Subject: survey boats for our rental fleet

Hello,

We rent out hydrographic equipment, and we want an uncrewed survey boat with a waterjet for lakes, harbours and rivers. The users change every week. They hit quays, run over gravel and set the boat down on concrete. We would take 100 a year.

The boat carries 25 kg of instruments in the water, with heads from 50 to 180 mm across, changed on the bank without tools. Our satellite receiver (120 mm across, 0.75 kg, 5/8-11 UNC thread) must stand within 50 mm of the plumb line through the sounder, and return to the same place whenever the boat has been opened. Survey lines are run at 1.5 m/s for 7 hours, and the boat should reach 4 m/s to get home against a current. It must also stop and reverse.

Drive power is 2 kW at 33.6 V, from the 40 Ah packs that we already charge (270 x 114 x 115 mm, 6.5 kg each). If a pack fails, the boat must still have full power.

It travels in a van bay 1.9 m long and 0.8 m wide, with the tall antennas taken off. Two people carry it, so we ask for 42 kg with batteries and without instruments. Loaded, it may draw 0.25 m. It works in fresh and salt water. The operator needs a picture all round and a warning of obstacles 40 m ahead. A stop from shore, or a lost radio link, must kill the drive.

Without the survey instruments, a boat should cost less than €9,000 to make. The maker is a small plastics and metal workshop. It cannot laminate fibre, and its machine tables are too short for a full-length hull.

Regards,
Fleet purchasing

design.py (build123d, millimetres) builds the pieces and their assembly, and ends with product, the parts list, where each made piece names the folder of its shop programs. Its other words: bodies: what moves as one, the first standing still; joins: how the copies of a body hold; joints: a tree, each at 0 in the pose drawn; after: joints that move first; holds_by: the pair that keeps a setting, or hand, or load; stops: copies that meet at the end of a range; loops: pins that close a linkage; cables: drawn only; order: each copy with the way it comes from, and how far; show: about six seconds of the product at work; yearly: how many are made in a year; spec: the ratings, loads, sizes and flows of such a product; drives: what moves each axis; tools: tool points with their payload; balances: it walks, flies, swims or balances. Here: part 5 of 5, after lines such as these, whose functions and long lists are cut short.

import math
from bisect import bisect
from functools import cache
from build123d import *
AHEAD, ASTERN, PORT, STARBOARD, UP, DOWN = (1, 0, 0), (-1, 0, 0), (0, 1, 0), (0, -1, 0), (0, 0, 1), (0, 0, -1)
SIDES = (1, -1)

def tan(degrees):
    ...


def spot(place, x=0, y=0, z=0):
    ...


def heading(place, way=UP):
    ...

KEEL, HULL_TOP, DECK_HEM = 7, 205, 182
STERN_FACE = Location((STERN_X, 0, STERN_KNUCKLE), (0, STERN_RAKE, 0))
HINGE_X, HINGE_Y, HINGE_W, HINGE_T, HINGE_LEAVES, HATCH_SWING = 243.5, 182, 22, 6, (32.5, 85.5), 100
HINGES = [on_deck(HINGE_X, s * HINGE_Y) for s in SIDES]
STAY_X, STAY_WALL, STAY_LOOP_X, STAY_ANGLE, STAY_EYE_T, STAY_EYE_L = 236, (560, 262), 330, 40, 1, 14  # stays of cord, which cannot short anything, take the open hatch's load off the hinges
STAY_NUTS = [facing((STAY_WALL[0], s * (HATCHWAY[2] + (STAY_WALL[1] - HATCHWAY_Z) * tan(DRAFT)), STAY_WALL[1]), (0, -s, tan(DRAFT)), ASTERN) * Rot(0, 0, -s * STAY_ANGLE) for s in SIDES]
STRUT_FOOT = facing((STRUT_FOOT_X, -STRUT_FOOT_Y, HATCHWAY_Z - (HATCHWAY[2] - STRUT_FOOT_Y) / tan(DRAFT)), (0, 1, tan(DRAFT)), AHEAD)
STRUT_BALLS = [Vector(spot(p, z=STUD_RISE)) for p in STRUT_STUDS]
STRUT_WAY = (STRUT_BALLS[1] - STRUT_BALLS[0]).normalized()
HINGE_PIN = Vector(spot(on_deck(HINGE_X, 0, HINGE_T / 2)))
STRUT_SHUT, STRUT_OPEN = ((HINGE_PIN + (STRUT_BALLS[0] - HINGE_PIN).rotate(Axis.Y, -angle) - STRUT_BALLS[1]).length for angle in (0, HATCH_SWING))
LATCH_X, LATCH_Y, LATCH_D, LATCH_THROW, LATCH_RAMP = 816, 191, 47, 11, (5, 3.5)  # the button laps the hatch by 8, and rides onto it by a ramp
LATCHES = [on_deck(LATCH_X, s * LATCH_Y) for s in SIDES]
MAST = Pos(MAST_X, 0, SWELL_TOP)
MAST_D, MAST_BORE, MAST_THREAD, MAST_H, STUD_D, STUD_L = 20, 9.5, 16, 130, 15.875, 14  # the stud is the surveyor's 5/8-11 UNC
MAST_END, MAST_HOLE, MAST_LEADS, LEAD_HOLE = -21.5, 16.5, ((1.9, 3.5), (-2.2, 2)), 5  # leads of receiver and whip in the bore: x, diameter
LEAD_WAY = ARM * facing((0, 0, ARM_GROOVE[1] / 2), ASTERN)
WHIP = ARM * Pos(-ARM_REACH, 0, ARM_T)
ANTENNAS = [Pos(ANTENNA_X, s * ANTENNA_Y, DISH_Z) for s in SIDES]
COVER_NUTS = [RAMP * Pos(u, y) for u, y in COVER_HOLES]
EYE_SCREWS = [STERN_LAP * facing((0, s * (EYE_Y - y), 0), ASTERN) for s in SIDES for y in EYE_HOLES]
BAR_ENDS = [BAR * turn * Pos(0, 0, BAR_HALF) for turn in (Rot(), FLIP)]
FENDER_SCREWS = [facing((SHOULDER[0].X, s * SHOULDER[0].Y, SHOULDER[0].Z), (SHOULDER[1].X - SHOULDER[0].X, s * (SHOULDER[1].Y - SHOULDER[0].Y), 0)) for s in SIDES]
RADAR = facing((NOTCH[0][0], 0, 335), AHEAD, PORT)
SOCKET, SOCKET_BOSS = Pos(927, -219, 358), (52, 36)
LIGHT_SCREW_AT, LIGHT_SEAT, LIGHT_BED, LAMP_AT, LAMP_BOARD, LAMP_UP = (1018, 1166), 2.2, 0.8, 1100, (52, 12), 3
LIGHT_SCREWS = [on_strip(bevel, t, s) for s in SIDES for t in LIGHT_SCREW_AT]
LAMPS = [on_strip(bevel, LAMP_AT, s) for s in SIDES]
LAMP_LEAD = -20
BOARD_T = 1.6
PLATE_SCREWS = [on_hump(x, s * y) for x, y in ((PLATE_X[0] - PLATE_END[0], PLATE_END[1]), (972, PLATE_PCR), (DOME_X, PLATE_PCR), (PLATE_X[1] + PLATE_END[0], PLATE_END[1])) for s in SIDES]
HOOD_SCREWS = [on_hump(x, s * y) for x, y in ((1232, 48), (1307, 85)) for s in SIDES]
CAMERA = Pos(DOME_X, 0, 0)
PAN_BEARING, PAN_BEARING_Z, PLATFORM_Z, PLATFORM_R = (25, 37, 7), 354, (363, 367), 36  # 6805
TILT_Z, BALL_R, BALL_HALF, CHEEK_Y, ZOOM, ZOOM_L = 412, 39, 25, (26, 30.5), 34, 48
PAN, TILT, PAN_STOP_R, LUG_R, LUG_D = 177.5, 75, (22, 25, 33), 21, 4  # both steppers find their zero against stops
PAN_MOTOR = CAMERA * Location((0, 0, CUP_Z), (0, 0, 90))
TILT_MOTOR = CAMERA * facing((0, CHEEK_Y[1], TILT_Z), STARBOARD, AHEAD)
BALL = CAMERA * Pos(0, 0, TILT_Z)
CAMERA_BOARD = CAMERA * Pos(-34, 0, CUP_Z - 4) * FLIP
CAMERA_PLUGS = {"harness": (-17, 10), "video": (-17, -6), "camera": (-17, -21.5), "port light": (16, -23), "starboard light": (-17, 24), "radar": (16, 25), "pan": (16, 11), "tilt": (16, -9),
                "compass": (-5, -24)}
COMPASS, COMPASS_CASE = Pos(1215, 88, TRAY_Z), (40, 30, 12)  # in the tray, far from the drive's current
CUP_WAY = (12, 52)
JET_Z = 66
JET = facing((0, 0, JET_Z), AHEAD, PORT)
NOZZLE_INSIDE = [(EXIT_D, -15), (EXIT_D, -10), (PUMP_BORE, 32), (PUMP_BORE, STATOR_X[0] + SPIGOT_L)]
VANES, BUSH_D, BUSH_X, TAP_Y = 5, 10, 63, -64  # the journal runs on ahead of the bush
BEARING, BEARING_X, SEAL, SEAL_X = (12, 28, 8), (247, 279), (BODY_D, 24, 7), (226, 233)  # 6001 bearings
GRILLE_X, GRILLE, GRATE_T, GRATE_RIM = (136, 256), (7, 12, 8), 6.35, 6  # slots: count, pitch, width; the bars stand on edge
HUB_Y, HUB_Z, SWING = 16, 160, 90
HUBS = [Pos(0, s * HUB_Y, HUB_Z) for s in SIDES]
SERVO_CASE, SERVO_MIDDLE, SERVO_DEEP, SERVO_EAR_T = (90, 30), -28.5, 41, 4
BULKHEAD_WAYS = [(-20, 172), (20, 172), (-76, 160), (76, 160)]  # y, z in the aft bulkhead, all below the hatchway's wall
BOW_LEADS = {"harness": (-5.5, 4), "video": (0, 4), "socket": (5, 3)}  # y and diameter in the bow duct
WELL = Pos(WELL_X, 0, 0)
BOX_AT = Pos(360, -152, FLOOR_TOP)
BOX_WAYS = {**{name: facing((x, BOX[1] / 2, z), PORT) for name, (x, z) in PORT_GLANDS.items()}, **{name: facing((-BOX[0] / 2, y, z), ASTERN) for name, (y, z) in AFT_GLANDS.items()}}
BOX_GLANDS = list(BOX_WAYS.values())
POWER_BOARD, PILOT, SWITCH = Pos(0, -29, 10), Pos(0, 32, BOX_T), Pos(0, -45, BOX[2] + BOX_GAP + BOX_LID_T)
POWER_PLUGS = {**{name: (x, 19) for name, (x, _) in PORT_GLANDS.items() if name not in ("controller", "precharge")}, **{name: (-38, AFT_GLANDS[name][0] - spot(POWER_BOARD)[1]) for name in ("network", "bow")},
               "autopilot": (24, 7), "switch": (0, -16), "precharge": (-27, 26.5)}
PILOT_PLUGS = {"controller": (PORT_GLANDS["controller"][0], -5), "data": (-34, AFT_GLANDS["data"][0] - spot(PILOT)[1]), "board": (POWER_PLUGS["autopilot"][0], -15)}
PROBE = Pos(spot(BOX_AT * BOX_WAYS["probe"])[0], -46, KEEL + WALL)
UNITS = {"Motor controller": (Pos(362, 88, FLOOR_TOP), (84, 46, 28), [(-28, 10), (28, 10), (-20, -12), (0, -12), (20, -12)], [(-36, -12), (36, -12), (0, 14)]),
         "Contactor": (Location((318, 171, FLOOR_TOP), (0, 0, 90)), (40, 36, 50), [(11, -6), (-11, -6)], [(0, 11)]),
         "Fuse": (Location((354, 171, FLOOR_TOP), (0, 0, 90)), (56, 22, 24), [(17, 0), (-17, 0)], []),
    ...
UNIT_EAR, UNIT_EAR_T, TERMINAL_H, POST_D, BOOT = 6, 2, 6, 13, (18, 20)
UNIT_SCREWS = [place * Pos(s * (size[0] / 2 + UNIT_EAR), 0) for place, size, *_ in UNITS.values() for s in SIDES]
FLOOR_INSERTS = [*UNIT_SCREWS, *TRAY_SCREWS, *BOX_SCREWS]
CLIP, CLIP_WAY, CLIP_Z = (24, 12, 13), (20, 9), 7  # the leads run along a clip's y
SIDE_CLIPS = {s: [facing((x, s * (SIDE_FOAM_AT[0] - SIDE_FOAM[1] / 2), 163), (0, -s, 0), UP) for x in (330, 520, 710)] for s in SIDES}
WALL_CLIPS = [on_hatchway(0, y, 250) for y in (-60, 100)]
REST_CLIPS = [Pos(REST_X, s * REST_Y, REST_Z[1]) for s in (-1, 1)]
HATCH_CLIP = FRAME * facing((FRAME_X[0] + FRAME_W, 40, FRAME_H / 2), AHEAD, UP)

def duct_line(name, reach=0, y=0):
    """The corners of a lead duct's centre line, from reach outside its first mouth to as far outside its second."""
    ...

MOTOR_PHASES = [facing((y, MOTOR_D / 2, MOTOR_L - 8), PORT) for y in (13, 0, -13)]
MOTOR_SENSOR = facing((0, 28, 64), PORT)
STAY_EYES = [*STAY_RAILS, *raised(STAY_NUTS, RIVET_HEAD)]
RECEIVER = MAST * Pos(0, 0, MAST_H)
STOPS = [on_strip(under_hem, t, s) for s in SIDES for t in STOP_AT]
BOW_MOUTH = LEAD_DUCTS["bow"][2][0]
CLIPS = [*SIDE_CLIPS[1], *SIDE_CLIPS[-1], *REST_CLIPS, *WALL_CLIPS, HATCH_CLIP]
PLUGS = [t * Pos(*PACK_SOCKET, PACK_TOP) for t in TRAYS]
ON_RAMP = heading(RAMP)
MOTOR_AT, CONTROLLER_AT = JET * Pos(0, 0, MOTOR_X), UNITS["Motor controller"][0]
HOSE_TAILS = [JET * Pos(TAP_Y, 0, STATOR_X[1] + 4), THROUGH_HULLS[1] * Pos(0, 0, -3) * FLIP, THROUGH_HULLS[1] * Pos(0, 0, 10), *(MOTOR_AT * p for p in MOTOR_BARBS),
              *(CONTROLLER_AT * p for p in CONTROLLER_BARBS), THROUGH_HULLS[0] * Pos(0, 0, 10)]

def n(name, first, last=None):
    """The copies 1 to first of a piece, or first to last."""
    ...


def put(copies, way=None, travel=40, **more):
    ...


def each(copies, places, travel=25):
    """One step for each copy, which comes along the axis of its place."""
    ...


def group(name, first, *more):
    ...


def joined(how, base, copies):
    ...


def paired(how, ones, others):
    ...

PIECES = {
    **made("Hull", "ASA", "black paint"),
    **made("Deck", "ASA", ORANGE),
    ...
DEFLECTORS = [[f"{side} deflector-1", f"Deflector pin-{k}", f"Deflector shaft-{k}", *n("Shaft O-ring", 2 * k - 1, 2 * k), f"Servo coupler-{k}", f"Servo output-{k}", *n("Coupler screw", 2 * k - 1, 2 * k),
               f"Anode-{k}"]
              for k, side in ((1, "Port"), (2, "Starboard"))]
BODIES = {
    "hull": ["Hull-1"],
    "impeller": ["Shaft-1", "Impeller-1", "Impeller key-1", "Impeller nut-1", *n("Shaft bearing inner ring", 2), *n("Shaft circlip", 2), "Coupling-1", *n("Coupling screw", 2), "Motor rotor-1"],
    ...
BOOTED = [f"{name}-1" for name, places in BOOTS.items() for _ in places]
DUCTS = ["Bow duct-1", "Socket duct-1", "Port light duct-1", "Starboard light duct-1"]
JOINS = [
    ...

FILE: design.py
    *joined("glue", "Well tube-1", ["Well foot-1", "Floor-1", "Well collar-1"]),
    *paired("glue", ["Aft cap-1", "Forward cap-1"], ["Aft bulkhead-1", "Forward bulkhead-1"]),
    *joined("glue", "Lap bead-1", ["Hull-1", "Deck-1"]),
    *joined("glue", "Aft bead-1", ["Aft bulkhead-1", "Aft cap-1", "Deck-1"]),
    *joined("glue", "Forward bead-1", ["Forward bulkhead-1", "Forward cap-1", "Bow duct-1", "Deck-1"]),
    *joined("glue", "Deck-1", ["Fender-1", "Rim tape-1", *n("Hinge pad", 2), "Cover gasket-1", "Stern panel-1", "Coaming-1", "Cowl-1", "Radar bay-1", "Bay gasket-1", "Socket boss-1", *n("Vent", 2)]),
    *joined("glue", "Deck-1", [*n("Latch pad", 2), *n("Antenna pad", 2), *DUCTS, "Compass-1", "Spring pad-1"]),
    *paired("glue", n("Cable clip", len(CLIPS)), ["Side buoyancy block-1"] * 3 + ["Side buoyancy block-2"] * 3 + ["Well collar-1"] * 2 + ["Deck-1"] * 2 + ["Hatch beam-1"]),
    *paired("glue", n("Screw boss", 6), ["Deck-1"] * 4 + ["Cowl-1"] * 2),
    ["Fender-1", "Grip core-1", "overmould"],
    *joined("glue", "Hatch doubler-1", ["Hatch-1", *n("Hatch rail", 2), *n("Hatch beam", 2)]),  # an elastic glue, whose line is not drawn
    *joined("glue", "Hatchway rim-1", ["Rim tape-1", "Hatch gasket-1"]),
    *joined("glue", "Aft bulkhead-1", [*n("Side buoyancy block", 2), "Vent-3"]),
    *joined("glue", "Forward bulkhead-1", ["Bow buoyancy block-1", "Vent-4"]),
    *joined("glue", "Cowl-1", ["Coaming-1", "Cowl ledge-1", "Radar bay-1"]),
    ["Camera plate seal-1", "Cowl ledge-1", "glue"],
    *joined("glue", "Crossbar-1", n("Crossbar plug", 2)),
    *joined("glue", "Servo bracket-1", n("Stern tube", 2)),
    *joined("glue", "Electronics box-1", ["Autopilot-1", "Box gasket-1"]),
    *paired("glue", n("Lamp board", 2), ["Port light-1", "Starboard light-1"]),
    *paired("glue", ["Pan bearing outer ring-1", "Pan bearing inner ring-1"], ["Camera housing-1", "Camera yoke-1"]),
    *paired("glue", n("Hold-down pad", 4), ["Hold-down-1", "Hold-down-1", "Hold-down-2", "Hold-down-2"]),
    *joined("crimp", "Deck-1", n("Rivet nut", len(COVER_NUTS) + len(STAY_NUTS))),
    # Inserts are knurled, and melted in with a hot tip
    *joined("press", "Stem block-1", ["Stem insert-1"]),
    *joined("press", "Floor-1", n("Floor insert", len(FLOOR_INSERTS))),
    *joined("press", "Cowl ledge-1", n("Ledge insert", 8)),
    *joined("press", "Radar bay-1", n("Bay insert", 2)),
    *joined("press", "Camera plate-1", n("Camera plate insert", 4)),
    *joined("press", "Camera housing-1", n("Housing insert", 6)),
    *joined("press", "Camera yoke-1", n("Yoke insert", 2)),
    *joined("press", "Camera ball-1", ["Ball insert-1"]),
    *joined("press", "Intake duct-1", [*n("Pump insert", 4), *n("Ride plate insert", 8)]),
    *joined("press", "Motor mount-1", [*n("Mount insert", 4), *n("Guard insert", 2)]),
    *joined("press", "Servo bracket-1", n("Bracket insert", 4)),
    *joined("press", "Well collar-1", n("Collar insert", 6)),
    *joined("press", "Electronics box-1", n("Box insert", 8)),
    ["Tap insert-1", "Stator-1", "press"],
    *joined("press", "Mast-1", ["Mast bush-1", "Lead bush-1"]),
    ["Duct bush-1", "Bow duct-1", "press"],
    *paired("press", n("Terminal boot", len(BOOTED)), BOOTED),
    # The bought parts below are drawn as fitted, without their interference
    ["Tail bush-1", "Stator-1", "press"],
    *joined("press", "Motor mount-1", n("Mount dowel", 2)),
    *joined("press", "Shaft cartridge-1", n("Lip seal", 2)),
    *joined("press", "Shaft-1", n("Shaft bearing inner ring", 2)),
    *joined("press", "Battery tray-1", n("Tray nut", 2)),
    *joined("press", "Battery tray-2", n("Tray nut", 3, 4)),
    *paired("press", n("Deflector pin", 2), ["Port deflector-1", "Starboard deflector-1"]),
    *paired("press", n("Servo coupler", 2), n("Servo output", 2)),  # a spline that is pushed in by hand, and held there by the servo plate
    *paired("press", n("Battery plug", 2), n("Battery", 2)),  # plugged in by hand, and latched
    ["Whip arm-1", "Mast-1", "clamp"],
]

DECK_UP, DECK_DOWN = heading(HINGES[0]), heading(HINGES[0], DOWN)
STRUT = ["Gas spring tube-1", "Gas spring rod-1"]
ORDER = [
    put("Hull-1"),
    put(n("Through-hull", 2), DOWN, 160), put(n("Through-hull nut", 2), UP, 100), put(["Hose clamp-3", "Hose clamp-8"], UP, 100), put("Hose clamp-2", DOWN, 130),
    group("duct", "Intake duct-1", put(n("Pump insert", 4), ASTERN, 110), put(n("Ride plate insert", 8), DOWN, 10)), put("@duct", DOWN, 130),
    group("shaft", "Shaft-1", put(["Shaft bearing inner ring-1", "Shaft bearing outer ring-1"], AHEAD, 70), put("Shaft circlip-1", AHEAD), put("Bearing spacer-1", AHEAD, 60),
          put(["Shaft bearing inner ring-2", "Shaft bearing outer ring-2"], AHEAD), put("Shaft circlip-2", AHEAD)),
    group("cartridge", "Shaft cartridge-1", put(n("Cartridge O-ring", 2), in_place="opened"), put("Lip seal-1", AHEAD, 70), put("Lip seal-2", AHEAD, 70), put("@shaft", AHEAD, 240),
          put("Bore circlip-1", AHEAD), put("Impeller key-1", PORT, 20)),
    put("@cartridge", ASTERN, 320),
    # The motor mount is bonded last, while it sits on the cartridge and the nut draws it home
    group("mount", "Motor mount-1", put([*n("Mount insert", 4), *n("Mount dowel", 2)], AHEAD, 10), put(n("Guard insert", 2), UP, 12)), put("@mount", path=[[42, 0, 0], [0, 0, 210]]),
    put("Cartridge nut-1", path=[[28, 0, 0], [0, 0, 170]]), put("Leak probe-1", UP, 210),
    put("Wear ring-1", ASTERN, 125), put("Impeller-1", ASTERN, 125), put("Impeller nut-1", ASTERN, 90),
    group("stator", "Stator-1", put(["Tail bush-1", "Tap insert-1"], AHEAD, 20), put("Cooling tap-1", AHEAD, 10), put("Hose clamp-1", AHEAD, 20)), put("@stator", ASTERN, 100),
    put("Nozzle-1", ASTERN, 50), put(n("Pump bolt", 4), ASTERN, 140), put("Intake grate-1", DOWN, 15), put("Ride plate-1", ASTERN, 290), put(n("Ride plate screw", 8), DOWN, 12),
    put("Coupling-1", path=[[42, 0, 0], [0, 0, 170]]),
    group("motor", ["Motor-1", "Motor rotor-1"], put("Motor plate-1", ASTERN), put(n("Motor screw", 4), ASTERN), put(n("Hose clamp", 4, 5), UP, 20)), put("@motor", path=[[20, 0, 0], [0, 0, 200]]),
    put(n("Motor plate screw", 4), path=[[90, 0, 0], [0, 0, 190]]), put(n("Coupling screw", 2), path=[[0, 14, 0], [0, 0, 150]]),
    put("Coupling guard-1", UP, 180), put(n("Guard screw", 2), UP, 120),
    group("bracket", "Servo bracket-1", put(n("Bracket insert", 4), AHEAD, 10)), put("@bracket", path=[[5, 0, 0], [0, 0, 90]]), put(n("Stern tube", 2), ASTERN, 70),
    *(step for k, parts in enumerate(DEFLECTORS, 1) for step in (
        group(f"deflector {k}", parts[2], put(parts[3:5], in_place="opened"), put(parts[0], ASTERN, 45), put(parts[1], DOWN, 30), put(parts[9], AHEAD, 20)), put(f"@deflector {k}", ASTERN, 130),
        put(parts[5], path=[[22, 0, 0], [0, 0, 80]]), put(parts[7:9], UP, 90))),
    group("servos", "Servo plate-1", put(["Servo-1", "Servo output-1"], AHEAD, 30), put(["Servo-2", "Servo output-2"], AHEAD, 30), put(n("Servo screw", 8), AHEAD, 60)),
    put("@servos", path=[[6.5, 0, 0], [0, 0, 100]]), put(n("Servo plate screw", 4), path=[[16, 0, 0], [0, 0, 90]]),
    put(n("Eye pad", 2), path=[[5, 0, 0], [0, 0, 100]]),
    group("stem", "Stem block-1", put("Stem insert-1", ASTERN, 15)), put("@stem", path=[[-10, 0, 0], [0, 0, 70]]),
    put("Well foot-1", UP, 200), put("Well tube-1", UP, 200),
    group("floor", "Floor-1", put(n("Floor insert", len(FLOOR_INSERTS)), UP, 10)), put("@floor", UP, 135),
    group("collar", "Well collar-1", put(n("Collar insert", 6), UP, 10), put("Well O-ring-1", UP, 10), put(n("Cable clip", 7, 8), UP, 20)), put("@collar", UP, 65),
    group("aft bulkhead", "Aft bulkhead-1", put("Aft cap-1", ASTERN, 15), put(n("Bulkhead gland", 4), AHEAD, 15), put(n("Bulkhead nut", 4), ASTERN, 15), put("Vent-3", AHEAD, 25)), put("@aft bulkhead", UP, 240),
    group("forward bulkhead", "Forward bulkhead-1", put("Forward cap-1", AHEAD, 15), put("Vent-4", AHEAD, 25)), put("@forward bulkhead", UP, 300),
    put([*n("Side buoyancy block", 2), "Bow buoyancy block-1"], UP, 220), *(put(f"Cable clip-{k}", path=[[5 * v for v in heading(p)], [0, 0, 100]]) for k, p in enumerate(CLIPS[:6], 1)),
    group("deck", "Deck-1", put(n("Rivet nut", len(COVER_NUTS)), ON_RAMP, 120), put(n("Hinge pad", 2), DOWN, 140), put([*n("Screw boss", 4), *n("Vent", 2)], DOWN, 170),
          *(put(f"Rivet nut-{len(COVER_NUTS) + k}", path=[[20 * v for v in heading(p)], [0, 0, 90]]) for k, p in enumerate(STAY_NUTS, 1)),
          put([*n("Latch pad", 2), *n("Antenna pad", 2), *DUCTS], DOWN, 180), put("Duct bush-1", path=[[15 * v for v in heading(BOW_MOUTH)], [0, 0, 90]]), put(n("Cable clip", 9, 10), path=[[5, 0, 0], [0, 0, 100]]),
          put(["Latch barrel-1", "Latch button-1"], DECK_UP), put(["Latch barrel-2", "Latch button-2"], DECK_UP), put(n("Latch nut", 2), DECK_DOWN, 170),
          put(n("Antenna socket", 2), UP), put(n("Antenna screw", 8), UP)),
    # The deck is lowered into the wet beads until it stands on its stops; each compartment is then tested with air
    *each(n("Deck stop", len(STOPS)), STOPS, 70), *(put(f"{name} bead-1", in_place="poured") for name in ("Lap", "Aft", "Forward")), put("@deck", UP, 170),
    group("fender", "Grip core-1", put("Fender-1", in_place="poured")), put("@fender", UP, 200), put("Bow bolt-1", AHEAD, 130), *each(n("Fender screw", 2), FENDER_SCREWS, 90),
    put(["Port eye-1", "Starboard eye-1"], ASTERN, 65), put(n("Eye screw", 4), heading(EYE_SCREWS[0]), 80),
    group("crossbar", "Crossbar-1", put("Crossbar plug-1", PORT, 20), put("Crossbar plug-2", STARBOARD, 20)), put("@crossbar", UP, 110), *each(n("Crossbar screw", 2), BAR_ENDS, 150),
    put("Stern panel-1", path=[heading(STERN_FACE, ASTERN), heading(STERN_FACE, (0, 0, 130))]),
    put("Cover gasket-1", ON_RAMP, 130), put("Stern cover-1", ON_RAMP, 130), put(n("Cover screw", len(COVER_NUTS)), ON_RAMP, 140),
    put([f"{name}-1" for name in UNITS], UP, 240), put(n("Floor screw", len(UNIT_SCREWS)), UP, 240), put(n("Terminal boot", len(BOOTED)), UP, 210),
    put(n("Hose clamp", 6, 7), path=[[0, -15, 0], [0, 0, 230]]),
    group("box", "Electronics box-1", put(n("Box insert", 8), UP, 65), *each(n("Box gland", len(BOX_GLANDS)), BOX_GLANDS, 12),
          *(put(f"Gland nut-{k}", path=[[-10 * v for v in heading(p)], [0, 0, 50]]) for k, p in enumerate(BOX_GLANDS, 1)), put("Box gasket-1", UP, 5)), put("@box", path=[[14, 0, 0], [0, 0, 240]]),
    put(n("Floor screw", len(UNIT_SCREWS) + 1, len(UNIT_SCREWS) + 4), UP, 240), put(["Power board-1", "Autopilot-1"], UP, 240), put(n("Power board screw", 4), UP, 240),
    group("box lid", "Box lid-1", put(["Main switch-1", "Main switch button-1"], UP), put("Main switch nut-1", DOWN)), put("@box lid", UP, 210), put(n("Box lid screw", 4), UP, 190),
    *(step for k in (1, 2) for step in (group(f"tray {k}", f"Battery tray-{k}", put(n("Tray nut", 2 * k - 1, 2 * k), DOWN, 125)), put(f"@tray {k}", UP, 240))),
    put(n("Tray screw", 8), UP, 245), put(n("Battery", 2), UP, 240), put(n("Battery plug", 2), UP, 125),
    *(step for k in (1, 2) for step in (group(f"hold-down {k}", f"Hold-down-{k}", put(n("Hold-down pad", 2 * k - 1, 2 * k), DOWN, 10)), put(f"@hold-down {k}", UP, 125))), put(n("Hold-down screw", 4), UP, 130),
    group("sounder", "Keel plate-1", put("Transducer-1", UP, 20), put(n("Transducer screw", 3), UP, 70), put(n("Well rod", 3), UP, 60), put(n("Rod bottom screw", 3), DOWN, 30),
          put("Well lid-1", UP, 10), put(n("Rod top screw", 3), UP, 20), put("Well gland-1", UP, 20)), put("@sounder", UP, 365), put(n("Well thumb screw", 6), UP, 160),
    group("radar bay", "Radar bay-1", put(n("Bay insert", 2), UP, 90), put("Radar-1", ASTERN, 10), put(n("Radar screw", 2), AHEAD, 200)), put("@radar bay", UP, 100),
    put("Bay gasket-1", UP, 90), put("Bay lid-1", UP, 90), put(n("Bay lid screw", 2), UP, 85), put(["Coaming-1", "Socket boss-1"], UP), put("Compass-1", UP, 90), put("Deck socket-1", UP), put(n("Socket screw", 4), UP),
    group("cowl", "Cowl ledge-1", *each(n("Ledge insert", 8), PLATE_SCREWS, 40), put("Cowl-1", UP, 105), put("Camera plate seal-1", UP, 30), put(n("Screw boss", 5, 6), DOWN, 100)), put("@cowl", UP, 90),
    put("Radar hood-1", UP, 70), *each(n("Hood screw", 4), HOOD_SCREWS, 70),
    group("ball", "Camera ball-1", put("Ball insert-1", STARBOARD, 10), put("Zoom camera-1", ASTERN, 80), put(n("Zoom screw", 2), UP, 30)),
    group("yoke", "Camera yoke-1", put(n("Yoke insert", 2), PORT, 15), put("@ball", UP, 60), put("Tilt pivot-1", STARBOARD, 25), put(["Stepper-2", "Stepper shaft-2"], PORT, 20), put(n("Stepper screw", 3, 4), PORT, 30)),
    group("camera", "Camera housing-1", put(n("Housing insert", 6), DOWN, 12), put(["Pan bearing outer ring-1", "Pan bearing inner ring-1"], UP, 30), put("@yoke", UP, 30),
          put(["Stepper-1", "Stepper shaft-1"], DOWN, 20), put(n("Stepper screw", 2), DOWN, 30), put("Camera board-1", DOWN, 25), put(n("Camera board screw", 4), DOWN, 25)),
    group("camera plate", "Camera plate-1", put(n("Camera plate insert", 4), DOWN, 10), put("Dome O-ring-1", DOWN, 10), put("Dome-1", DOWN, 95), put("@camera", DOWN, 85), put(n("Housing screw", 4), DOWN, 60)),
    put("@camera plate", UP, 75), *each(n("Camera plate screw", 8), PLATE_SCREWS, 90),
    *(step for k, side in enumerate(("Port", "Starboard")) for step in (
        group(f"{side} light", f"{side} light-1", put(f"Lamp board-{k + 1}", heading(LAMPS[k], DOWN), 25)), put(f"@{side} light", UP, 130))), *each(n("Light screw", 4), LIGHT_SCREWS, 130),
    group("mast", "Mast-1", put("Lead bush-1", ASTERN, 12), put("Whip arm-1", DOWN, 110), put("Arm screw-1", PORT, 25), put("Whip antenna-1", UP, 80), put("Whip nut-1", DOWN, 80), put("Satellite receiver-1", UP, 200)),
    *(group(f"rail {k}", f"Hatch rail-{k}", put(f"Stay nut-{k}", path=[[0, 2 * s, 0], [0, 0, -40]]), put(f"Stay eye-{k}", (0, -s, 0), 10), put(f"Stay rail screw-{k}", (0, -s, 0), 15)) for k, s in enumerate(SIDES, 1)),
    group("hatch", "Hatch-1", put("Hatch doubler-1", DOWN, 70), put("@rail 1", DOWN, 70), put("@rail 2", DOWN, 70),
          put("Stud washer-1", path=[[0, 5, 0], [0, 0, -60]]), put("Ball stud-1", path=[[0, 15, 0], [0, 0, -60]]), put("Stud nut-1", path=[[0, -10, 0], [0, 0, -60]]), put(STRUT, path=[[0, 15, 0], [0, 0, -80]]),
          put(n("Hatch beam", 2), DOWN, 70), put("Cable clip-11", path=[[5, 0, 0], [0, 0, -60]]),
          put(["Hinge fixed leaf-1", "Hinge moving leaf-1"], UP, 50), put(["Hinge fixed leaf-2", "Hinge moving leaf-2"], UP, 50),
          put(n("Long hinge screw", 4), DECK_UP, 60), put(n("Hinge nut", 4), DECK_DOWN, 50), put("Mast foot-1", UP, 10), put("Mast backing plate-1", DOWN, 80), put(n("Mast screw", 4), DOWN, 80),
          put("@mast", UP, 40), put("Mast nut-1", DOWN, 80), put("Mast bush-1", DOWN, 80)),
    *(put(f"{name}-{k + first}", path=[[16 * v for v in heading(p)], [0, 0, 130]]) for name, first in (("Stay eye", 3), ("Stay deck screw", 1)) for k, p in enumerate(STAY_NUTS)),
    *(put(copy, path=[heading(STRUT_FOOT, (0, 0, 15)), [0, 0, 130]]) for copy in ("Spring pad-1", "Ball stud-2")),
    put("Rim tape-1", UP, 170), put("Hatchway rim-1", UP, 170), put("Hatch gasket-1", UP, 170),
    # The gas spring comes with the hatch; its lower socket is clipped on when the hinged hatch stands open
    put("@hatch", turn={"at": spot(LATCHES[0], -LATCH_THROW - LATCH_D / 2), "axis": PORT, "angle": 4}, path=[heading(LATCHES[0], (-12, 0, 0)), [0, 0, 160]]), put(n("Hinge screw", 4), DECK_UP, 380),
    put(["Antenna ferrule-1", "Antenna tube-1"], UP, 380), put(["Antenna ferrule-2", "Antenna tube-2"], UP, 380),
]


def lead(d, finish, *points, body="hull"):
    """A cable along a line of corners, each bent to 3.3 diameters; a name among the points is the body that carries the rest."""
    line = []
    for p in points:
        body, line = (p, line) if isinstance(p, str) else (body, [*line, (body, Vector(p))])
    ways = [(b - a).normalized() for (_, a), (_, b) in zip(line, line[1:])]
    through = [(*line[0], ways[0])]
    for (on, corner), before, after in zip(line[1:], ways, ways[1:]):
        reach = max(3.3 * d * tan(before.get_angle(after) / 2), 1)
        through += [(on, corner - before * reach, before), (on, corner + after * reach, after)]
    return {"d": d, "finish": finish, "through": [[on, tuple(p), tuple(way)] for on, p, way in [*through, (*line[-1], ways[-1])]]}


def terminal(name, k):
    place, size, posts, sockets = UNITS[name]
    return spot(place, *[*posts, *sockets][k], size[2] + TERMINAL_H)


def at_z(point, z):
    return (point[0], point[1], z)


def rise(point, z):
    return [point, at_z(point, z)]


def fall(point, z):
    return [at_z(point, z), point]


def arch(d, finish, a, b, z):
    return lead(d, finish, *rise(a, z), *fall(b, z))


def power_plug(name):
    return spot(BOX_AT * POWER_BOARD, *POWER_PLUGS[name], BOARD_T)


def pilot_plug(name):
    return spot(BOX_AT * PILOT, *PILOT_PLUGS[name], 15)


def out_of_box(name, reach):
    """From its plug on the autopilot or the power board out through its gland."""
    out = spot(BOX_AT * BOX_WAYS[name], z=reach)
    in_line = [spot(BOX_AT * BOX_WAYS[name], z=-40)] if name == "precharge" else []
    return [*rise(pilot_plug(name) if name in PILOT_PLUGS else power_plug(name), out[2]), *in_line, out]


def through_wall(k, x0, x1):
    return [(x, *BULKHEAD_WAYS[k]) for x in (x0, x1)]


def along_side(side, up, x):
    """From x forward through the clips behind a pack, and inboard ahead of it."""
    _, y, z = spot(SIDE_CLIPS[side][0], up, 0, CLIP_Z)
    return [(x, y, z), (742, y, z), (742, side * 120, z)]


def into_bow(name, run=20):
    """From the hatchway through the bow duct."""
    y = BOW_LEADS[name][0]
    return [Vector(spot(BOW_MOUTH, z=run)) + Vector(0, y, 0), *duct_line("bow", 22, y)[1:]]


def camera_plug(name):
    return spot(CAMERA_BOARD, *CAMERA_PLUGS[name], BOARD_T)


def down_to_camera_board(dx, name):
    gx, gy, _ = spot(CAMERA, CUP_WAY[0] + dx, CUP_WAY[1])
    return [(gx, gy, 362), (gx, gy, 322), *fall(camera_plug(name), 322)]

def over_hinge(up):
    """From the foot of the mast to the clip on the hatch, and in a slack loop to the clip on the hatchway's wall."""
    (x, _, z), (wall_x, _, wall_z) = spot(HATCH_CLIP, -up, 0, CLIP_Z), spot(WALL_CLIPS[0], -up, 0, CLIP_Z)
    return [(540, up, 312), (x, up, z), (x, -60, z), "hull", (x, -160, z - 10), (wall_x, -160, wall_z)]


def pack_lead(k):
    """One core of the starboard pack, which passes aft of the well."""
    pole = 4.5 * SIDES[k]
    start, (x, _, z), end = spot(PLUGS[1], 0, pole, 28), spot(REST_CLIPS[0], pole, 0, CLIP_Z), terminal("Combiner", 2 + k)
    return lead(7.5, PACK_LEADS[k], *rise(start, 294), (x, start[1], 294), (x, start[1], z), (x, end[1] - 32, z), *fall(end, z))


def tail(k, z=1):
    return spot(HOSE_TAILS[k], z=z)


def stay(k):
    """A stay of cord, which is taut when the hatch is fully open and lies in a loop when it is shut."""
    rail, wall = (lambda run, eye=eye: spot(eye, STAY_EYE_L + run, 0, 1.8) for eye in STAY_EYES[k::2])
    low = rail(60)
    return lead(2, "white polyester cord", rail(0), low, "hull", (STAY_LOOP_X, *low[1:]), (STAY_LOOP_X, wall(0)[1] * 0.96, low[2]), wall(25), wall(0), body="hatch")


BLACK_LEAD, RED_LEAD, GREY_LEAD, HOSE = "black rubber", "red rubber", "grey rubber", "blue rubber"
PACK_LEADS = (RED_LEAD, BLACK_LEAD)

# Drive rail, 33.6 V, 70 A at full power and 100 A peak: both packs > ideal-diode combiner > 100 A fuse > contactor > motor controller > three phases of the motor.
#   Either pack carries it alone, by a 120 A plug and two 16 mm2 silicone cores. The controller takes its throttle from the autopilot, and reads the motor's thermistor.
#   Its posts stand 20 or more apart, each under an insulating boot.
# Precharge, 1.5 A peak, behind the main switch: power board (transistor, 22 ohm, diode) > the controller's fused input. It fills 2 mF in 0.2 s.
#   The autopilot reads the controller's rail by the same lead. It closes the contactor only within 2 V of the packs, and reports a weld if the rail stays up after a stop.
# Service rail, 33.6 V, 7.5 A peak: the combiner's 10 A outlet > power board, which makes the three rails below.
# Servos, 33.6 V, 3 A peak each: relay > a 4 A fuse and a 10 A plug for each, with its pulse from the autopilot. The full jet asks 11 N m of a servo that holds 12.
# 12 V, 3 A, behind the main switch: satellite receiver; network switch, radio and sounder unit; coils of contactor and relay;
#   by a 1.5 A fuse and the bow harness the camera board, which drives both steppers, feeds camera, radar and lights, and reads the compass.
# 5 V, 0.4 A, from the 12 V: autopilot, which reads the receiver, the camera board and the leak probe through the power board.
# Data: the network switch joins radio, autopilot, camera and sounder unit, each by an Ethernet lead of its own. Commands, the stop and corrections come in; position, depth and video go out.
# Stop: the main switch breaks the 12 V rail, so that contactor and relay fall out, all five drives are dead and nothing draws current.
#   The autopilot holds both coils on by a transistor, and lets them go at a stop from shore or a lost link.
# A cable of several cores (supply, servos, steppers, lights, data) is drawn as one line, and holds its own return; its contacts go into their plug once it is through its glands
CABLES = [
    *(arch(7.5, PACK_LEADS[k], spot(PLUGS[0], 0, 4.5 * s, 28), terminal("Combiner", k), 294) for k, s in enumerate(SIDES)),
    pack_lead(0),
    pack_lead(1),
    arch(6, RED_LEAD, terminal("Combiner", 4), terminal("Fuse", 0), 200),
    arch(6, RED_LEAD, terminal("Fuse", 1), terminal("Contactor", 0), 214),
    arch(6, RED_LEAD, terminal("Contactor", 1), terminal("Motor controller", 0), 214),
    arch(6, BLACK_LEAD, terminal("Combiner", 5), terminal("Motor controller", 1), 200),
    *(arch(5.5, BLACK_LEAD, terminal("Motor controller", 4 - k), spot(MOTOR_AT * p, z=4), 192) for k, p in enumerate(MOTOR_PHASES)),
    arch(2, GREY_LEAD, terminal("Motor controller", 6), spot(MOTOR_AT * MOTOR_SENSOR, z=4), 170),
    lead(6, RED_LEAD, *out_of_box("supply", 45), (360, 10, 228), *fall(terminal("Combiner", 6), 228)),
    lead(3, GREY_LEAD, *out_of_box("contactor", 56), (350, 30, 208), (307, 90, 208), *fall(terminal("Contactor", 2), 208)),
    lead(3, RED_LEAD, *out_of_box("precharge", 60), (320, 40, 202), (350, 86, 202), *fall(terminal("Motor controller", 7), 202)),
    lead(3, GREY_LEAD, *out_of_box("controller", 100), *fall(terminal("Motor controller", 5), 170)),
    lead(3, GREY_LEAD, *out_of_box("probe", 38), spot(PROBE, z=8)),
    arch(4, GREY_LEAD, pilot_plug("board"), power_plug("autopilot"), 160),
    lead(3, GREY_LEAD, spot(BOX_AT * SWITCH, z=-30), power_plug("switch")),
    *(lead(4, GREY_LEAD, *out_of_box(name, 84 + BULKHEAD_WAYS[k][0]), *through_wall(k, 280, 180), (154, s * 60, 172), (116, s * 60, 172), (116, s * (HUB_Y + SERVO_CASE[1] / 2), 172))
      for k, (name, s) in enumerate((("starboard servo", -1), ("port servo", 1)))),
    lead(4, RED_LEAD, *out_of_box("network", 38), *along_side(-1, -2, 262), (742, -50, 200), *fall(terminal("Network switch", 0), 200)),
    lead(4, GREY_LEAD, *out_of_box("data", 50), *along_side(-1, 7, 250), (728, -62, 209), *fall(terminal("Network switch", 4), 209)),
    arch(4, GREY_LEAD, terminal("Network switch", 1), terminal("Radio", 4), 175),
    arch(4, GREY_LEAD, terminal("Network switch", 2), terminal("Sounder unit", 1), 180),
    arch(5, BLACK_LEAD, spot(WELL, z=66), terminal("Sounder unit", 0), 268),
    lead(4, GREY_LEAD, *out_of_box("bow", 44), *along_side(-1, 2.5, 256), (738, -6, 230), *into_bow("harness"), (1005, -10, 316), *fall(camera_plug("harness"), 316)),
    lead(4, GREY_LEAD, terminal("Network switch", 3), *into_bow("video", 60), (1005, 6, 316), *fall(camera_plug("video"), 316)),
    *(lead(3, GREY_LEAD, spot(p, LAMP_LEAD, 0, LAMP_UP), *duct_line(name, 18)[1:], (1076, s * 110, 305), *fall(camera_plug(name), 305)) for p, name, s in zip(LAMPS, ("port light", "starboard light"), SIDES)),
    lead(3, GREY_LEAD, spot(RADAR, z=-18), spot(RADAR, z=-45), (1160, -26, 312), *fall(camera_plug("radar"), 312)),
    lead(3, GREY_LEAD, *rise(spot(COMPASS, z=COMPASS_CASE[2]), 314), (1150, 40, 299), *fall(camera_plug("compass"), 299)),
    lead(2.5, RED_LEAD, spot(PAN_MOTOR, 0, -25, -14), spot(PAN_MOTOR, 0, -40, -14), spot(PAN_MOTOR, 0, -40, -34), *fall(camera_plug("pan"), 313)),
    lead(2, RED_LEAD, spot(TILT_MOTOR, 0, -25, -14), spot(TILT_MOTOR, 0, -52, -14), spot(CAMERA, -46, 10, 360), spot(CAMERA, -30, -42, 360), "hull", spot(CAMERA, 30, -48, 357), spot(CAMERA, 58, 0, 357),
         *down_to_camera_board(3, "tilt"), body="camera yoke"),
    lead(2, GREY_LEAD, spot(BALL, -ZOOM_L / 2), spot(BALL, -46), "camera yoke", spot(CAMERA, -56, -14, 385), spot(CAMERA, -34, -46, 366), "hull", spot(CAMERA, 30, -52, 362), spot(CAMERA, 62, 0, 362),
         *down_to_camera_board(-3, "camera"), body="camera ball"),
    lead(3.5, BLACK_LEAD, spot(RECEIVER, MAST_LEADS[0][0], 0, STUD_L + 3), spot(MAST, MAST_LEADS[0][0], 0, -44), *over_hinge(-3), spot(WALL_CLIPS[0], 3, 30, CLIP_Z), (376, -30, 235),
         *out_of_box("receiver", 54)[::-1], body="hatch"),
    lead(2, BLACK_LEAD, spot(WHIP, 5, 0, 3), spot(WHIP, 22, 0, 3), spot(LEAD_WAY, z=70), spot(LEAD_WAY, z=-MAST_LEADS[1][0]), spot(MAST, MAST_LEADS[1][0], 0, -40), *over_hinge(3),
         spot(WALL_CLIPS[1], -3, 50, CLIP_Z), (292, 150, 168), *along_side(1, 5, 292), (728, 106, 200), *fall(terminal("Radio", 3), 200), body="hatch"),
    # Each tall antenna's lead has a loop by which its socket can be drawn out of the deck
    *(lead(5, BLACK_LEAD, *rise(spot(a, z=-14), 160), (60, s * 130, 160), (150, s * 230, 160), *through_wall(k, 172, 245), *along_side(s, -7, 245),
           (742, 70 + s * 30, 218), *fall(terminal("Radio", (1 - s) // 2), 218)) for a, s, k in zip(ANTENNAS, SIDES, (3, 2))),
    lead(3, BLACK_LEAD, spot(SOCKET, z=-8), *duct_line("socket", 20)[1:], (1000, -40, 338), *into_bow("socket", 30)[::-1], (728, 5, 240), *fall(terminal("Radio", 2), 226)),
    # Cooling water: sieve and tap on the stator > motor jacket > controller plate > overboard; an ear clamp is crimped on each end of a hose, which is a line and has no join
    lead(6, HOSE, tail(0), (150, TAP_Y, JET_Z), *fall(tail(1), 80)),
    arch(6, HOSE, tail(2), tail(3), 178),
    lead(6, HOSE, *rise(tail(4), 131), tail(5)),
    lead(6, HOSE, tail(6), tail(6, 44), (295, 46, 178), *fall(tail(7), 178)),
    stay(0),
    stay(1),
]

product = {
    "name": "Hydrographic survey boat with waterjet",
    "yearly": 100,
    "balances": True,  # it swims
    "pieces": PIECES,
    "bodies": BODIES,
    "joins": JOINS,
    "joints": [
        {"name": "impeller", "type": "hinge", "on": "hull", "moves": "impeller", "at": spot(JET, z=BEARING_X[1]), "axis": AHEAD},
        {"name": "port deflector", "type": "hinge", "on": "hull", "moves": "port deflector", "at": spot(HUBS[0]), "axis": ASTERN, "range": [0, SWING]},
        {"name": "starboard deflector", "type": "hinge", "on": "hull", "moves": "starboard deflector", "at": spot(HUBS[1]), "axis": AHEAD, "range": [0, SWING]},
        {"name": "camera pan", "type": "hinge", "on": "hull", "moves": "camera yoke", "at": spot(CAMERA, z=PAN_BEARING_Z), "axis": UP, "range": [-PAN, PAN]},
        {"name": "camera tilt", "type": "hinge", "on": "camera yoke", "moves": "camera ball", "at": spot(BALL), "axis": STARBOARD, "range": [0, TILT]},
        *({"name": f"{side} latch", "type": "hinge", "on": "hull", "moves": f"{side} latch", "at": spot(LATCHES[k]), "axis": DECK_UP, "range": [0, 90],
           "holds_by": [f"Latch barrel-{k + 1}", f"Latch button-{k + 1}"]} for k, side in enumerate(("port", "starboard"))),
        {"name": "hatch", "type": "hinge", "on": "hull", "moves": "hatch", "at": tuple(HINGE_PIN), "axis": STARBOARD, "range": [0, HATCH_SWING],
         "after": {"port latch": 90, "starboard latch": 90}, "holds_by": STRUT},
        {"name": "spring swing", "type": "hinge", "on": "hatch", "moves": "spring tube", "at": tuple(STRUT_BALLS[0]), "axis": PORT},
        {"name": "spring stroke", "type": "slide", "on": "spring tube", "moves": "spring rod", "at": tuple(STRUT_BALLS[1]), "axis": tuple(STRUT_WAY),
         "range": [0, math.ceil(STRUT_OPEN - STRUT_SHUT)]},  # the hatch ends the stroke both ways, short of the spring's own ends
        {"name": "main switch", "type": "slide", "on": "hull", "moves": "switch button", "at": spot(BOX_AT * SWITCH), "axis": DOWN, "range": [0, 2.5], "holds_by": ["Main switch-1", "Main switch button-1"]},
    ],
    "loops": [{"between": ["spring rod", "hull"], "type": "ball", "at": tuple(STRUT_BALLS[1]), "axis": PORT}],
    "stops": [{"joint": "hatch", "at": HATCH_SWING, "between": ["Hinge fixed leaf-1", "Hinge moving leaf-1"]},  # the stays come taut there too, and take the load
              *({"joint": "camera pan", "at": s * PAN, "between": ["Camera yoke-1", "Camera housing-1"]} for s in SIDES),
              *({"joint": "camera tilt", "at": end, "between": ["Camera ball-1", "Camera yoke-1"]} for end in (0, TILT))],
    "drives": [
        {"joint": "impeller", "by": ["Motor-1", "Motor rotor-1"], "rated": 3, "peak": 4.5, "speed": 36000},
        {"joint": "port deflector", "by": ["Servo-1", "Servo output-1"], "rated": 12, "peak": 20, "speed": 110},
        {"joint": "starboard deflector", "by": ["Servo-2", "Servo output-2"], "rated": 12, "peak": 20, "speed": 110},
        {"joint": "camera pan", "by": ["Stepper-1", "Stepper shaft-1"], "rated": 0.034, "peak": 0.034, "speed": 30},
        {"joint": "camera tilt", "by": ["Stepper-2", "Stepper shaft-2"], "rated": 0.034, "peak": 0.034, "speed": 30},
    ],
    "tools": [{"on": "Keel plate-1", "at": spot(WELL), "payload_kg": 25}],
    "cables": CABLES,
    "order": ORDER,
    "show": [
        {"move": {"impeller": 720, "camera pan": 30, "camera tilt": 30}, "seconds": 1},
        {"move": {"impeller": 1440, "port deflector": 90, "camera pan": 60, "camera tilt": 60}, "seconds": 1.1},
        {"move": {"impeller": 2160, "port deflector": 0, "starboard deflector": 90, "camera pan": 30, "camera tilt": 30}, "seconds": 1.1},
        {"move": {"impeller": 2880, "port deflector": 90, "camera pan": 0, "camera tilt": 0}, "seconds": 1.1},
        {"move": {"port deflector": 0, "starboard deflector": 0, "port latch": 90, "starboard latch": 90}, "seconds": 1},
        {"move": {"hatch": HATCH_SWING}, "seconds": 1.4},
    ],
    "spec": {"size": [1650, 700, None], "grams": 42000, "volts": 33.6, "watts": 2000,
             "flows": [{"of": "water", "bar": 1, "in": (sum(GRILLE_X) / 2, 0, KEEL + 4), "out": spot(JET, z=NOZZLE_INSIDE[1][1]), "bore": 8}]},
}
